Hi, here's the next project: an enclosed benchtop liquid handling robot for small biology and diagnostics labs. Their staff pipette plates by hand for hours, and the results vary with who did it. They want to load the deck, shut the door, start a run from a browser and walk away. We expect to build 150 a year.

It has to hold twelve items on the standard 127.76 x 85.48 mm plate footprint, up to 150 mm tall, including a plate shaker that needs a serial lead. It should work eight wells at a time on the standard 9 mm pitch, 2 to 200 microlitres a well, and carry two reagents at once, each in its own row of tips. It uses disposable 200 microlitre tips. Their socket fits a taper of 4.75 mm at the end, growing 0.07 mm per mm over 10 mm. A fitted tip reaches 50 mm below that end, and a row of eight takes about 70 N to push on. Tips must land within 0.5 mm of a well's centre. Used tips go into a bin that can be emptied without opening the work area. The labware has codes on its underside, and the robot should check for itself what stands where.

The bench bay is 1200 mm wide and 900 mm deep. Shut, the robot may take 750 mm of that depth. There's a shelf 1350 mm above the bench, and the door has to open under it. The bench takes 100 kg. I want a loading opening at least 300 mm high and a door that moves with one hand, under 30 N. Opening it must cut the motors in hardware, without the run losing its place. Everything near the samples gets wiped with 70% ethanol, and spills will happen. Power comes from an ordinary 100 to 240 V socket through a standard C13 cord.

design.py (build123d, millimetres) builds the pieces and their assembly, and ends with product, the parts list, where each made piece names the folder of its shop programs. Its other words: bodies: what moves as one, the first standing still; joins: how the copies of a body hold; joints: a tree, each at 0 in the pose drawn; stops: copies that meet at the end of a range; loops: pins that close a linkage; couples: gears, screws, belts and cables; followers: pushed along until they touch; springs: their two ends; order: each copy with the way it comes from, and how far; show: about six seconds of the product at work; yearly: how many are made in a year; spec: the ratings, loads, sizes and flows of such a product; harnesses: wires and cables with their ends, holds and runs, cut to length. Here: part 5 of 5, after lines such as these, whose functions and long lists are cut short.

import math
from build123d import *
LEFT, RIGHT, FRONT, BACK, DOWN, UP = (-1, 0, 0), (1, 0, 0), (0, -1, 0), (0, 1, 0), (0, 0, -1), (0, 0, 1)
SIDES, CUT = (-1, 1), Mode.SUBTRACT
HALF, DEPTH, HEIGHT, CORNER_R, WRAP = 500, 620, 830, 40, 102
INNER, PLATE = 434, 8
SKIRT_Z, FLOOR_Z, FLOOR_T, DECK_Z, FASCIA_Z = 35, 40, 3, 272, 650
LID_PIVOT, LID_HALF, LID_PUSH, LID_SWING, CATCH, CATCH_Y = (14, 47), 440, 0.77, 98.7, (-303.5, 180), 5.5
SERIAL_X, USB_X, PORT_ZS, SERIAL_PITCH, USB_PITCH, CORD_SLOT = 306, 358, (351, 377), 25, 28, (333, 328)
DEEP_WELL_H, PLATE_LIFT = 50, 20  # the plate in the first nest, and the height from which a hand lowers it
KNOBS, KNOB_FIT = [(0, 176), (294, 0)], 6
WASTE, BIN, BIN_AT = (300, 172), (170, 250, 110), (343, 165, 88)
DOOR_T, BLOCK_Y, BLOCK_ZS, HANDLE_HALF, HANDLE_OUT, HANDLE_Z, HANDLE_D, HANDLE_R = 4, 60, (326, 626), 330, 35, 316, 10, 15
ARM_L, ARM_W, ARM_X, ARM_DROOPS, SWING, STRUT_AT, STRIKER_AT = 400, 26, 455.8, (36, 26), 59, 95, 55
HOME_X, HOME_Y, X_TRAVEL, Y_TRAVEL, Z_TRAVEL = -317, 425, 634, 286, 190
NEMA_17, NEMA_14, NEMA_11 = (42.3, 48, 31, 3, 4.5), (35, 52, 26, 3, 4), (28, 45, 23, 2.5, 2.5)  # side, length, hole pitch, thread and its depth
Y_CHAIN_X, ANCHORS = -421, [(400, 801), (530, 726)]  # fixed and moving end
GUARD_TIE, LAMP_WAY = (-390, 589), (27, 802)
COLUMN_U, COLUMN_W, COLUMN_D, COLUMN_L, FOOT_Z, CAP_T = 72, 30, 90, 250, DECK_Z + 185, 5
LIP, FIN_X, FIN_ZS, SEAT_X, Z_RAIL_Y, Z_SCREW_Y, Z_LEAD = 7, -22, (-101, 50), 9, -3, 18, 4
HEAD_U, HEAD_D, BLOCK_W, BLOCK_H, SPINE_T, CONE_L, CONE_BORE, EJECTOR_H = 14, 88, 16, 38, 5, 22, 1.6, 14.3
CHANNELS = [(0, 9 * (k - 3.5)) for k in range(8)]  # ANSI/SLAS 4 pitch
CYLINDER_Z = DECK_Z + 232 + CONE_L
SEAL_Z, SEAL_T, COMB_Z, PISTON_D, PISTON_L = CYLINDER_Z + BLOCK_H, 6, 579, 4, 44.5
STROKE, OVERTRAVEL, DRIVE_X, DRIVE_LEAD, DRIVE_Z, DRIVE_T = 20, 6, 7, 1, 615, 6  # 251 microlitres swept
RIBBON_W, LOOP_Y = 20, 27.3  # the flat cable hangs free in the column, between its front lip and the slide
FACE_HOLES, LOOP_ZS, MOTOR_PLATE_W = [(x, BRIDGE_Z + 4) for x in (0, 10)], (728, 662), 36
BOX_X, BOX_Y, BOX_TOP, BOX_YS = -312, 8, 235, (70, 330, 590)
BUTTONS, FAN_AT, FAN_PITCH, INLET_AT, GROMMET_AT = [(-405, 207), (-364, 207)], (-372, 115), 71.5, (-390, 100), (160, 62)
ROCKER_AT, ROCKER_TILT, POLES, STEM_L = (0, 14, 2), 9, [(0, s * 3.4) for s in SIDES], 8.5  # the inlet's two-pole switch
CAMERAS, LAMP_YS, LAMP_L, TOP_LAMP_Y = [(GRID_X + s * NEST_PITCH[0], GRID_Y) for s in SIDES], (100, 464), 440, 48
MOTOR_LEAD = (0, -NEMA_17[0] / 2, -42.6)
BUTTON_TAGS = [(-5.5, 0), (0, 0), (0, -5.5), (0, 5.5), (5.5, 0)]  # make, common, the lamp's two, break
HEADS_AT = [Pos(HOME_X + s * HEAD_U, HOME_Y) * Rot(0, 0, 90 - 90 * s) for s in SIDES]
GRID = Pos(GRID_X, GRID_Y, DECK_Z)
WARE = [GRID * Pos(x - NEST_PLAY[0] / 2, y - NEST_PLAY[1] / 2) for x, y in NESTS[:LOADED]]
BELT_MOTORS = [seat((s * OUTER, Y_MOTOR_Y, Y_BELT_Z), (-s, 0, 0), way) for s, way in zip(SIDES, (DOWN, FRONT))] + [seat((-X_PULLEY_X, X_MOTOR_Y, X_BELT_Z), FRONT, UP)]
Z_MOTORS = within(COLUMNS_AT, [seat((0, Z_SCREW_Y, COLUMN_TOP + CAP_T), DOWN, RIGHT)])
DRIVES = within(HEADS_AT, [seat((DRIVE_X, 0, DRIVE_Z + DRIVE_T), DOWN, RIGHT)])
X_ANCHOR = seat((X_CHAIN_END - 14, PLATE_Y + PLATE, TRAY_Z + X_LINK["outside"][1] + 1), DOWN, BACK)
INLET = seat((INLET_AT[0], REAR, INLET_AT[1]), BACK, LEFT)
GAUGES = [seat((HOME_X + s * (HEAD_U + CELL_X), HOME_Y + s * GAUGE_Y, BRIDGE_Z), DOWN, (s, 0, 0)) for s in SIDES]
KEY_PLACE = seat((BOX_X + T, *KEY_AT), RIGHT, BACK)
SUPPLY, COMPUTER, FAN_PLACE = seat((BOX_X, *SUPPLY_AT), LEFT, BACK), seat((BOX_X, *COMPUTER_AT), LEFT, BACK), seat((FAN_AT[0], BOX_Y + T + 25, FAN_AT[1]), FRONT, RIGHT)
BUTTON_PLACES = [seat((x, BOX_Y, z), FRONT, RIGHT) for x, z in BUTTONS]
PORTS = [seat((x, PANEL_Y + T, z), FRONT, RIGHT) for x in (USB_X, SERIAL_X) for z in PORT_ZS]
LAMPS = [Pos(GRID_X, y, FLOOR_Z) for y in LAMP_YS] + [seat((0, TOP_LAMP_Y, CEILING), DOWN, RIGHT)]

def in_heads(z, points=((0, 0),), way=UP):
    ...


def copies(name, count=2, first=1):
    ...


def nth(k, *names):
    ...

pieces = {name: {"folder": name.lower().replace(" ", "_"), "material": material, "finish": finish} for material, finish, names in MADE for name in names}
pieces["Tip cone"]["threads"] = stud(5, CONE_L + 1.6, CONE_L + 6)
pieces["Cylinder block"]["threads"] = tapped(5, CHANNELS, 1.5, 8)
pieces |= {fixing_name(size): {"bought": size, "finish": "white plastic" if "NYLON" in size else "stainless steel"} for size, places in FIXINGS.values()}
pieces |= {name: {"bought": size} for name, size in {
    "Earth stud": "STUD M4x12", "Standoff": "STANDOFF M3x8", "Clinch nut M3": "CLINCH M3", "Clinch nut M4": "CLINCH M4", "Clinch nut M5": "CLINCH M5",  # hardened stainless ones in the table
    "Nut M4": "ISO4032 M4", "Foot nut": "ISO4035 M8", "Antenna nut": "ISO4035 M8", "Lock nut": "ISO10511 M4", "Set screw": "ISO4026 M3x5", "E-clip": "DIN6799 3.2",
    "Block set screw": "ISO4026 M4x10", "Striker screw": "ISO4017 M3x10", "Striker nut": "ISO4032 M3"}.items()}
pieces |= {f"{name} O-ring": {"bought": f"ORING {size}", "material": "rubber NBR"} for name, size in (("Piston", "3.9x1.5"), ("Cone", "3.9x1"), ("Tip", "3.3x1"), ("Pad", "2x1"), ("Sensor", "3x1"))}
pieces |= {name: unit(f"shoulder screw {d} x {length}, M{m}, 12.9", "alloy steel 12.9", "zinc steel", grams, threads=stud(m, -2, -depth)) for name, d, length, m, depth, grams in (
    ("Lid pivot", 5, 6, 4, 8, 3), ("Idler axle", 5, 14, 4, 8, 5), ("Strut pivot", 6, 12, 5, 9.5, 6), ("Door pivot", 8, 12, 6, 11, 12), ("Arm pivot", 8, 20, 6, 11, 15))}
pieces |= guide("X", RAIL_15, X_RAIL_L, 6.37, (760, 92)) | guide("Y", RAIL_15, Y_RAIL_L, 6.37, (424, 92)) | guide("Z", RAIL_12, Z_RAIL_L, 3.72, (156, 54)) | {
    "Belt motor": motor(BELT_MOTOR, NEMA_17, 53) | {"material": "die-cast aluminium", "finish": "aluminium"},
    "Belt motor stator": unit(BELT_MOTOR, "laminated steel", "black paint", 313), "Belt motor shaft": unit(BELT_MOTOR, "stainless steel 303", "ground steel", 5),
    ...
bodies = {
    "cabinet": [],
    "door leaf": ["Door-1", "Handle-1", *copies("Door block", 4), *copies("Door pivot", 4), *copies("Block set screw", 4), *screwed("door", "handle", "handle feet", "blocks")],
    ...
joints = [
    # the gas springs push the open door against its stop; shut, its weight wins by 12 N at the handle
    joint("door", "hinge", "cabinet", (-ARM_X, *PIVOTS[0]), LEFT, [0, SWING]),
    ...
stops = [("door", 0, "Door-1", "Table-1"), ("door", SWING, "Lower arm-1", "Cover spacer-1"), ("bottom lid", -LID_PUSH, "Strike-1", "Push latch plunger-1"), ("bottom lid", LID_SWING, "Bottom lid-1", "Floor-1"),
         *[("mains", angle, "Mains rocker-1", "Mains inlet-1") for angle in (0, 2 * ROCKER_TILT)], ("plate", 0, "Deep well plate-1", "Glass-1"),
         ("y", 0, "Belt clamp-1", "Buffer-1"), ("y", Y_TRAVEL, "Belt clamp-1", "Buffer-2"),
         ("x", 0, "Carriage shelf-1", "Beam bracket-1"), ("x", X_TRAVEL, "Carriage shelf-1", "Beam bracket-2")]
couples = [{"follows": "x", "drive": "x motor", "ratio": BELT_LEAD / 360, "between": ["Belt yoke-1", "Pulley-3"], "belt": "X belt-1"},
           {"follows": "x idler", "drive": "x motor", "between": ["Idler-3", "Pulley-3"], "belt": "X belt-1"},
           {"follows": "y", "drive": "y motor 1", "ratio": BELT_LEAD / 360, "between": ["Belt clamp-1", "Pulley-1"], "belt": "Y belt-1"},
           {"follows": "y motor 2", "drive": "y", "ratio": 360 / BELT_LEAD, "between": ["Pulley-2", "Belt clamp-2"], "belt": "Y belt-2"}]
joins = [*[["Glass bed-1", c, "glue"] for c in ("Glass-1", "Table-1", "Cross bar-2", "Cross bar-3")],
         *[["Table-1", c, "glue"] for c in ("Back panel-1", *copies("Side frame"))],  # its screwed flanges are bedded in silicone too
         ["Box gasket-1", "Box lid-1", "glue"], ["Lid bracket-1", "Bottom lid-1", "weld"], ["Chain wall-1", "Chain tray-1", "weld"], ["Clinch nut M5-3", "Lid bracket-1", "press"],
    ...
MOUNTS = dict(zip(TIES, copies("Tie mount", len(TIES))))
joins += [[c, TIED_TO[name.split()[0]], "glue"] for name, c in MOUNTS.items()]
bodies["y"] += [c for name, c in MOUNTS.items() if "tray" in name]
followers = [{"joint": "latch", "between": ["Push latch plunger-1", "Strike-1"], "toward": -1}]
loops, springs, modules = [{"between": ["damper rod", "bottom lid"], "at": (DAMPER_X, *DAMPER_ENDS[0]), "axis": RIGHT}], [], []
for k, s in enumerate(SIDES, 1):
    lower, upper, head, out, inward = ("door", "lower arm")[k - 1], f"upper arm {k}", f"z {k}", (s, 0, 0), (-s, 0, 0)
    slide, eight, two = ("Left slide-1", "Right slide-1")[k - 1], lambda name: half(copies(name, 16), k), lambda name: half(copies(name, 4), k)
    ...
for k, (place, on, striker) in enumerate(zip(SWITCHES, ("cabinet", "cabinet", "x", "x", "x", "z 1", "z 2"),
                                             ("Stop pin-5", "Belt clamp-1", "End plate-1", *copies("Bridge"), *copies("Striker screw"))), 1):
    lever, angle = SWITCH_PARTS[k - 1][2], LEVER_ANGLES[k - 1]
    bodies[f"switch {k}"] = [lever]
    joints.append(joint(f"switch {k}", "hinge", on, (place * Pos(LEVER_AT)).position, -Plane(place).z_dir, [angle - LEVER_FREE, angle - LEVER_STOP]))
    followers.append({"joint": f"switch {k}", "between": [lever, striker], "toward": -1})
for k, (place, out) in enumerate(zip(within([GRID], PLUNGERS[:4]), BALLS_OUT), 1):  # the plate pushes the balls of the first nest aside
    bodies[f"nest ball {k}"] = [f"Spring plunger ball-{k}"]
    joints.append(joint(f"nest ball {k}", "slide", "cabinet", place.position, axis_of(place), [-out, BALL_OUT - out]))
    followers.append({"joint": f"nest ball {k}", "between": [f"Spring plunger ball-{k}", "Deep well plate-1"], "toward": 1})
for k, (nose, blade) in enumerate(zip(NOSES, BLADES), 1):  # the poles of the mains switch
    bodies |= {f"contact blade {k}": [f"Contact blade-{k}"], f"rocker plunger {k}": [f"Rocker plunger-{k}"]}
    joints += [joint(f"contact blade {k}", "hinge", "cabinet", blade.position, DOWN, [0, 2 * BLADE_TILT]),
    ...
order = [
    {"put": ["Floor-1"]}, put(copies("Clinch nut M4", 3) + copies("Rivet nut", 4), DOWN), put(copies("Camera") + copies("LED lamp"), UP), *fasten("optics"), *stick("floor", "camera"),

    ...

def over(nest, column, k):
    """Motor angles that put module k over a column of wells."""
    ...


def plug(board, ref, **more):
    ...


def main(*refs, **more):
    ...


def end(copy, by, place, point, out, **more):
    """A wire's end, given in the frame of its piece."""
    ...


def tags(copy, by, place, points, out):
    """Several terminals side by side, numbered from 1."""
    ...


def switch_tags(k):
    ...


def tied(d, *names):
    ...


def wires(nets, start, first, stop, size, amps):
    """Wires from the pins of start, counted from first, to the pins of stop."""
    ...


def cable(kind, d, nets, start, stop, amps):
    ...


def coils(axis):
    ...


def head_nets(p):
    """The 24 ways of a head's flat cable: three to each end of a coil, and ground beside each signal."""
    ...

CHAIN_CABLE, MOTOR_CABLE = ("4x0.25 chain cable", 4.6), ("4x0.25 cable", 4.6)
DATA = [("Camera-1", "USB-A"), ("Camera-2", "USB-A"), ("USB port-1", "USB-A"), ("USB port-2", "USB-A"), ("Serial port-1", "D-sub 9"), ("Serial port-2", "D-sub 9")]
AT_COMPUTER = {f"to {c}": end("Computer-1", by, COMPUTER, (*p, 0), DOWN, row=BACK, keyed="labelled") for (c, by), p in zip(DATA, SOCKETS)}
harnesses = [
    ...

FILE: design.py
    {"name": "Front panel", "after": MOUNTS["panel"], "holds": tied(5, "panel"),
     "ends": main("J8", "J9") | {"fan": end("Fan-1", "lead", FAN_PLACE, (34, 26, 0), DOWN), "start": tags("Start switch-1", "solder", BUTTON_PLACES[0], [(*p, -37) for p in BUTTON_TAGS[:4]], DOWN),
                                 "stop": tags("Stop switch-1", "solder", BUTTON_PLACES[1], [(*p, -37) for p in BUTTON_TAGS[1::3]], DOWN),
                                 "key": tags("Override switch-1", "solder", KEY_PLACE, [(*p, -37) for p in BUTTON_TAGS[:2]], DOWN)},
     "runs": [["J8", 105, "panel", 140, "start"], ["J9", 110, "panel"], ["panel", 105, "stop"], ["panel", 95, "fan"], ["panel", 125, "key"]],
     "wires": wires("START GND +24V READY", "J8", 1, "start", "AWG24", 0.02) + wires("SHUT COIL", "J8", 5, "stop", "AWG24", 0.02)
     + wires("+24V SHUT", "J8", 7, "key", "AWG24", 0.02) + wires("+24V GND", "J9", 1, "fan", "AWG24", 0.1)},
    {"name": "Floor", "after": "@belt drive 2", "holds": tied(6.5, "floor 1") | tied(6, "floor 2") | tied(4.6, "floor 3", "floor 4", "floor 5", "right 1", "right 2", "right 3") | {
        "fork": {"at": (BOX_X - 25, *GROMMET_AT), "along": RIGHT}},
     "ends": main("J6", "J10", fitted_in_place=True) | {"motor": end("Belt motor-2", "lead", BELT_MOTORS[1], MOTOR_LEAD, FRONT)}
     | {f"lamp {k}": end(f"LED lamp-{k}", "lead", LAMPS[k - 1], (8 - LAMP_L / 2, -9 * s, 3), (0, -s, 0)) for k, s in enumerate(SIDES, 1)},
     "runs": [["J6", 175, (-375, 200, 110), "fork", 135, (BOX_X, *GROMMET_AT), (BOX_X + 20, *GROMMET_AT), "floor 1", 188, "floor 2", 180, (-272, 500, 46), "floor 3", 264, "floor 4", 264, "floor 5",
               270, (440, 540, 100), (455, 565, 170), "right 1", 193, "right 2", 193, "right 3", 95, "motor"], ["J10", 80, "fork"], ["floor 1", 145, "lamp 1"], ["floor 2", 50, "lamp 2"]],
     "cables": [cable(*MOTOR_CABLE, coils("Y2"), "J6", "motor", 1.2)], "wires": wires("+24V LAMPS", "J10", 1, "lamp 1", "AWG24", 0.2) + wires("+24V LAMPS", "J10", 3, "lamp 2", "AWG24", 0.2)},
    {"name": "Gantry", "after": "Y drag chain-1",
     "ends": main("J3", "J4", "J5", "J7", "J11") | {"carriage": plug("Carriage board-1", "J1"), "door": switch_tags(1), "y home": switch_tags(2) | {"after": "Roller switch-1"},
        "y motor": end("Belt motor-1", "lead", BELT_MOTORS[0], MOTOR_LEAD, FRONT), "x motor": end("Belt motor-3", "lead", BELT_MOTORS[2], MOTOR_LEAD, FRONT),
        "lamp": end("LED lamp-3", "JST PH 2", LAMPS[2], (-LAMP_L / 2, 0, 5), LEFT, row=BACK)},
     "holds": tied(10.7, "left 1", "left 2", "left 3", "left 4") | tied(9.6, "anchor", "tray 1") | tied(2.4, "top 1", "top 2", "top 3") | tied(5, "tray 2", "tray 3") | {
        "y moving": {"tie": "Chain shelf-1", "at": (Y_CHAIN_X, ANCHORS[1][0] + 28, ANCHORS[1][1] + 7), "along": FRONT},
        "guard": {"tie": "Chain shelf-1", "at": (*GUARD_TIE, ANCHORS[1][1] + 5), "along": RIGHT}, "fascia": tied(2.4, "fascia")["fascia"] | {"after": "@fascia"},
        "x moving": {"tie": "Chain anchor-2", "at": (X_ANCHOR * Pos(15, -28, 6.2)).position, "along": RIGHT}, "fork": {"at": (-410, 380, 150), "along": (-0.5, 0.87, 0)}},
     "runs": [*[[ref, length, "fork"] for ref, length in (("J3", 115), ("J4", 120), ("J5", 150), ("J7", 165), ("J11", 200))],
              {"via": ["fork", 210, (-455, 470, 200), "left 1", 173, "left 2", 173, "left 3", 133, "left 4", 125, (-440, 478, 798), (Y_CHAIN_X, 445, 810), "anchor"], "cover": "ties"},
              {"via": ["anchor", 384, "y moving"], "chain": True, "in": "Y drag chain-1"},
              ["y moving", 50, "guard", 130, "tray 1", 127, "tray 2", 119, "tray 3"], ["guard", 170, (-340, 598, 715), (-318, 600, 670), "x motor"],
              {"via": ["tray 3", 579, "x moving"], "chain": True, "in": "X drag chain-1"}, ["x moving", 171, (-373, 500, 755), (-334, 512, 800), "carriage"],
              ["left 2", 160, "door"], ["left 3", 205, (-448, 552, 682), (-432, 552, 682), (-431, 530, 650), (-431, 505, 643), "y home"], ["left 3", 160, "y motor"],
              ["left 4", 150, (-447, 445, 818), "top 1", 147, "top 2", 147, "top 3", 135, (-450, 40, 805), (-438, *LAMP_WAY), "fascia", 175, "lamp"]],
     "cables": [cable("5x0.25 grey chain cable", 5, "VC>VM GND BUS_A BUS_B +24V", "J3", "carriage", 1.5), cable(*CHAIN_CABLE, coils("X"), "J4", "x motor", 1.2),
                cable(*MOTOR_CABLE, coils("Y1"), "J5", "y motor", 1.2)],
     "wires": wires("+24V SHUT", "J7", 1, "door", "AWG24", 0.02) + wires("Y_HOME GND", "J7", 3, "y home", "AWG24", 0.01) + wires("+24V LAMPS", "J11", 1, "lamp", "AWG24", 0.2)},
    {"name": "X switch", "after": "Chain anchor-2", "ends": {"board": plug("Carriage board-1", "J2"), "switch": switch_tags(3)}, "runs": [["board", 130, (-365, 484, 770), "switch"]],
     "wires": wires("X_HOME GND", "board", 1, "switch", "AWG26", 0.01)},
    {"name": "Z switches", "after": "Chain anchor-2", "ends": {"board": plug("Carriage board-1", "J5"), "left": switch_tags(4), "right": switch_tags(5)},
     "runs": [["board", 45, "left"], ["board", 45, "right"]], "wires": wires("Z1_HOME GND", "board", 1, "left", "AWG26", 0.01) + wires("Z2_HOME GND", "board", 3, "right", "AWG26", 0.01)},
    {"name": "Device ports", "after": "@panel", "holds": tied(10, "rear 1", "rear 2"),
     "ends": {f"to {c}": AT_COMPUTER[f"to {c}"] for c, by in DATA[2:]} | {
        c: end(c, "lead", place, (-USB_PITCH / 2 - 4, 0, -24) if "USB" in c else (-SERIAL_PITCH / 2 - 4, 0, -9), LEFT) for (c, by), place in zip(DATA[2:], PORTS)},
     "runs": [*[[c, length, "rear 1"] for (c, by), length in zip(DATA[2:], (190, 205, 145, 160))], {"via": ["rear 1", 285, "rear 2"], "cover": "ties"},
              *[["rear 2", 225, (-190, 590, 235), f"to {c}"] for c, by in DATA[2:]]],
     "cables": [{"kind": "USB cable" if "USB" in c else "serial data cable", "d": 4, "from": c, "to": f"to {c}", "amps": 0.5} for c, by in DATA[2:]]},
    {"name": "Plate device", "after": "Microplate-1",
     "ends": {"port": end("Serial port-2", "D-sub 9", PORTS[3], (0, 0, 6), UP, row=RIGHT), "device": end("Plate device-1", "lead", WARE[3], (68, 40, 20), RIGHT)},
     "runs": [["port", 430, (300, 480, DECK_Z + 20), (295, 400, DECK_Z + 3), (285, 260, DECK_Z + 3), "device"]], "cables": [{"kind": "serial data cable", "d": 4, "from": "port", "to": "device", "amps": 0.1}]}]

for k, s in enumerate(SIDES, 1):
    head, sensors, camera, loop_y = HEADS_AT[k - 1], f"Sensor board-{k}", f"Camera-{k}", HOME_Y - LOOP_Y
    cover_x, lip_x, riser_x = (HOME_X + s * x for x in (HEAD_U + DRIVE_X + 16.7, COLUMN_U - MOTOR_PLATE_W / 2 - 0.7, 46))
    harnesses += [
        {"name": f"Camera {k}", "after": "@box", "ends": {camera: end(camera, "lead", Pos(*CAMERAS[k - 1], FLOOR_Z), (0, 20, 6), BACK), "computer": AT_COMPUTER[f"to {camera}"]},
         "holds": tied(4, f"camera {k}"), "runs": [[camera, 90, f"camera {k}", (285, 505)[k - 1], "computer"]], "cables": [{"kind": "USB cable", "d": 4, "from": camera, "to": "computer", "amps": 0.2}]},
        {"name": f"Z motor {k}", "after": f"@module {k}", "runs": [["board", 50, "motor"]], "wires": wires(coils(f"Z{k}"), "board", 1, "motor", "AWG26", 1),
         "ends": {"board": plug("Carriage board-1", f"J{2 + k}"), "motor": end(f"Z motor-{k}", "lead", Z_MOTORS[k - 1], (-s * NEMA_14[0] / 2, 0, -46), (-s, 0, 0))}},
        {"name": f"Head {k}", "after": f"@module {k}", "ends": {"carriage": plug("Carriage board-1", f"J{5 + k}"), "head": plug(sensors, "J1", after=f"@cell {k}")},
         "holds": {"column": {"tie": f"Ribbon bracket-{k}", "at": (lip_x, loop_y, LOOP_ZS[0]), "along": DOWN, "row": BACK},
                   "cover": {"tie": f"Head cover-{k}", "at": (cover_x, loop_y, LOOP_ZS[1]), "along": UP, "row": BACK}},
         "runs": [{"via": ["carriage", 115, (riser_x, 425, 792), (lip_x, loop_y, 755), "column"], "cover": "grey sleeve"},
                  {"via": ["column", 296, (lip_x, loop_y, 562), ((lip_x + cover_x) / 2, loop_y, 552), (cover_x, loop_y, 562), "cover"], "cover": "bonded"},
                  ["cover", 65, (cover_x, loop_y + 8, 685), "head"]],
         "wires": [[net + f">{own}" * (own != net), f"carriage.{n}", f"head.{n}", f"AWG28 flex {'grey' if n > 1 else 'red'}", 0.23 if n < 13 else 0.01]
                   for n, (net, own) in enumerate(zip(head_nets(f"P{k}"), head_nets("P")), 1)]},
        {"name": f"Plunger motor {k}", "after": f"@cell {k}", "ends": {"board": plug(sensors, "J2"), "motor": end(f"Plunger motor-{k}", "lead", DRIVES[k - 1], (8, 0, -NEMA_11[1]), DOWN)},
         "runs": [["board", 25, "motor"]], "wires": wires(coils("P"), "board", 1, "motor", "AWG26", 0.67)},
        {"name": f"Plunger switch {k}", "after": f"@cell {k}", "ends": {"board": plug(sensors, "J3"), "switch": switch_tags(5 + k)},
         "runs": [["board", 55, "switch"]], "wires": wires("P_HOME GND", "board", 1, "switch", "AWG26", 0.01)},
        {"name": f"Strain gauge {k}", "after": f"@cell {k}", "ends": {"board": plug(sensors, "J4"), "gauge": end(f"Strain gauge-{k}", "lead", GAUGES[k - 1], (-3, 0, 1.2), UP)},
         "runs": [["board", 35, "gauge"]], "wires": wires("+5V GND CELL_P CELL_N", "board", 1, "gauge", "AWG30", 0.01)}]


def act(name, moved, grip, place, by, curve, source="worked"):
    """What a hand or a drive does; the curve gives its force at each value of the joint."""
    return {"act": name, "joint": moved, "from": list(curve)[0], "to": list(curve)[-1], "grip": grip, "at": place.position, "by": by, "curve": list(curve.items()), "source": source}


STRUTS = copies("Gas spring rod")  # at the handle they lift 26 N (shut, at 153 N each) to 59 N against the door's 38 to 46 N
spec = {
    "size": [2 * HALF, DEPTH + HANDLE_OUT + HANDLE_D / 2, HEIGHT], "volts": 230, "watts": 160, "range_c": [0, 40],
    "grams": 80000,
    "mates": [["Grid-1", "SBS nest"], ["Tip cone-1", "tip cone 200"], ["Cylinder block-1", "pitch 9"]],
    "wetted": ["Table-1", "Glass-1", "Grid-1", "Bin-1"], "meets": ["water", "ethanol"],  # by spills and wiping; the sample touches only the tip
    # each motor's torque at the current that its driver is set to
    "work": [{"drive": "x motor", "by": "motor", "out": "x", "travel": X_TRAVEL, "newtons": 30, "rated": 330},
             {"drive": "y motor 1", "by": "motor", "out": "y", "travel": Y_TRAVEL, "newtons": 30, "rated": 330},
             {"drive": "z motor 1", "by": "motor", "out": "z 1", "travel": Z_TRAVEL, "newtons": 80, "rated": 270},
             {"drive": "plunger motor 1", "by": "motor", "out": "plunger 1", "travel": STROKE + OVERTRAVEL, "newtons": 68, "rated": 60}],
    "flows": [{"of": "air", "bar": 0.1, "in": in_heads(CYLINDER_Z - CONE_L + 1, CHANNELS)[0].position, "out": in_heads(CYLINDER_Z + 10, CHANNELS)[0].position, "bore": 1.2}],
    "loads": [{"on": "Cylinder block-2", "newtons": 80, "way": UP}, {"on": "Glass-1", "newtons": 120, "way": DOWN}],
    "acts": [
        act("key press", "mains", "Mains rocker-1", INLET * Pos(7, 14, 6), copies("Rocker spring") + [nth(k, "Rocker plunger", "Contact blade") for k in (1, 2)],
            {0: 3.2, 7: 2.7, 11: -0.4, 2 * ROCKER_TILT: -1}),
        act("key press", "start", "Start button-1", BUTTON_PLACES[0] * Pos(0, 0, 2.5), ["Start switch-1"], {0: 2, 3: 4}, "data sheet"),
        act("door", "door", "Handle-1", Pos(0, -HANDLE_OUT, HANDLE_Z), STRUTS, {0: 17, 10: 7, 30: -6, SWING: -9}),
        act("plate in nest", "plate", "Deep well plate-1", WARE[0] * Pos(0, 0, DEEP_WELL_H),
            copies("Spring plunger", 4) + [[c, "Deep well plate-1"] for c in copies("Spring plunger ball", 4) + ["Grid-1"]],
            {PLATE_LIFT: -1, 3.6: -1, 3.4: 15, 3: 12, 2.3: 6, 0: 6}) | {"hold": "Grid-1"},
        act("door", "door", "Handle-1", Pos(0, -HANDLE_OUT, HANDLE_Z), STRUTS, {SWING: 19, 30: 16, 10: 3, 0: -7}),
        act("draw liquid up", "plunger 2", "Piston bar-2", HEADS_AT[1] * Pos(0, 0, COMB_Z + 6), [nth(k, "Piston", "Piston O-ring") for k in range(9, 17)] + copies("Preload spring", 2, 3),
            {0: 18, 1: 15, STROKE: 24}),  # by the motor, O-rings greased
        act("key press", "stop", "Stop button-1", BUTTON_PLACES[1] * Pos(0, 0, 2.5), ["Stop switch-1"], {0: 2, 3: 4}, "data sheet"),
        act("push the bottom lid to release it", "bottom lid", "Bottom lid-1", Pos(CATCH[0], 0, CATCH[1]), ["Push latch plunger-1"], {0: 6, -LID_PUSH: 8}, "usual values"),
        act("fold the bottom lid down", "bottom lid", "Bottom lid-1", Pos(0, 8, DECK_Z - 4), ["Push latch plunger-1", "Strike-1"], {5: 0, 6: 5, 8: -1, 45: -4, LID_SWING: -5}),
        act("take out the bin", "bin", "Bin-1", Pos(BIN_AT) * Pos(0, 4 - BIN[1] / 2, BIN[2]), [["Bin-1", "Bin shelf-1"]], {0: 1, 300: 1}),
        *[act("undo a grid knob", f"knob {k}", f"Grid knob-{k}", GRID * Pos(*p, PLATE + 7), [[f"Grid knob-{k}", "Grid-1"]], {0: 300, 20: 10, 2250: 10}, "usual values") for k, p in enumerate(KNOBS, 1)]]}

product = {
    "name": "Benchtop liquid handling robot", "yearly": 150, "pieces": pieces, "bodies": bodies, "joins": joins, "joints": joints,
    "stops": [{"joint": name, "at": value, "between": pair} for name, value, *pair in stops],
    "loops": loops, "couples": couples, "followers": followers, "springs": springs, "order": order, "harnesses": harnesses, "spec": spec,
    "show": [{"move": {"door": SWING}, "seconds": 1}, {"move": {"door": 0}, "seconds": 0.8}, {"light": True, "seconds": 0.2},
             {"move": over(0, 6, 2), "seconds": 0.7}, {"move": {"z motor 2": 170 * 360 / Z_LEAD}, "seconds": 0.5},
             {"move": {"plunger motor 2": 16 * 360 / DRIVE_LEAD}, "seconds": 0.4}, {"move": {"z motor 2": 0}, "seconds": 0.5},
             {"move": over(3, 6, 2), "seconds": 0.8}, {"move": {"z motor 2": 100 * 360 / Z_LEAD}, "seconds": 0.4},
             {"move": {"plunger motor 2": 0}, "seconds": 0.4}, {"move": {"z motor 2": 0}, "seconds": 0.4}],
}
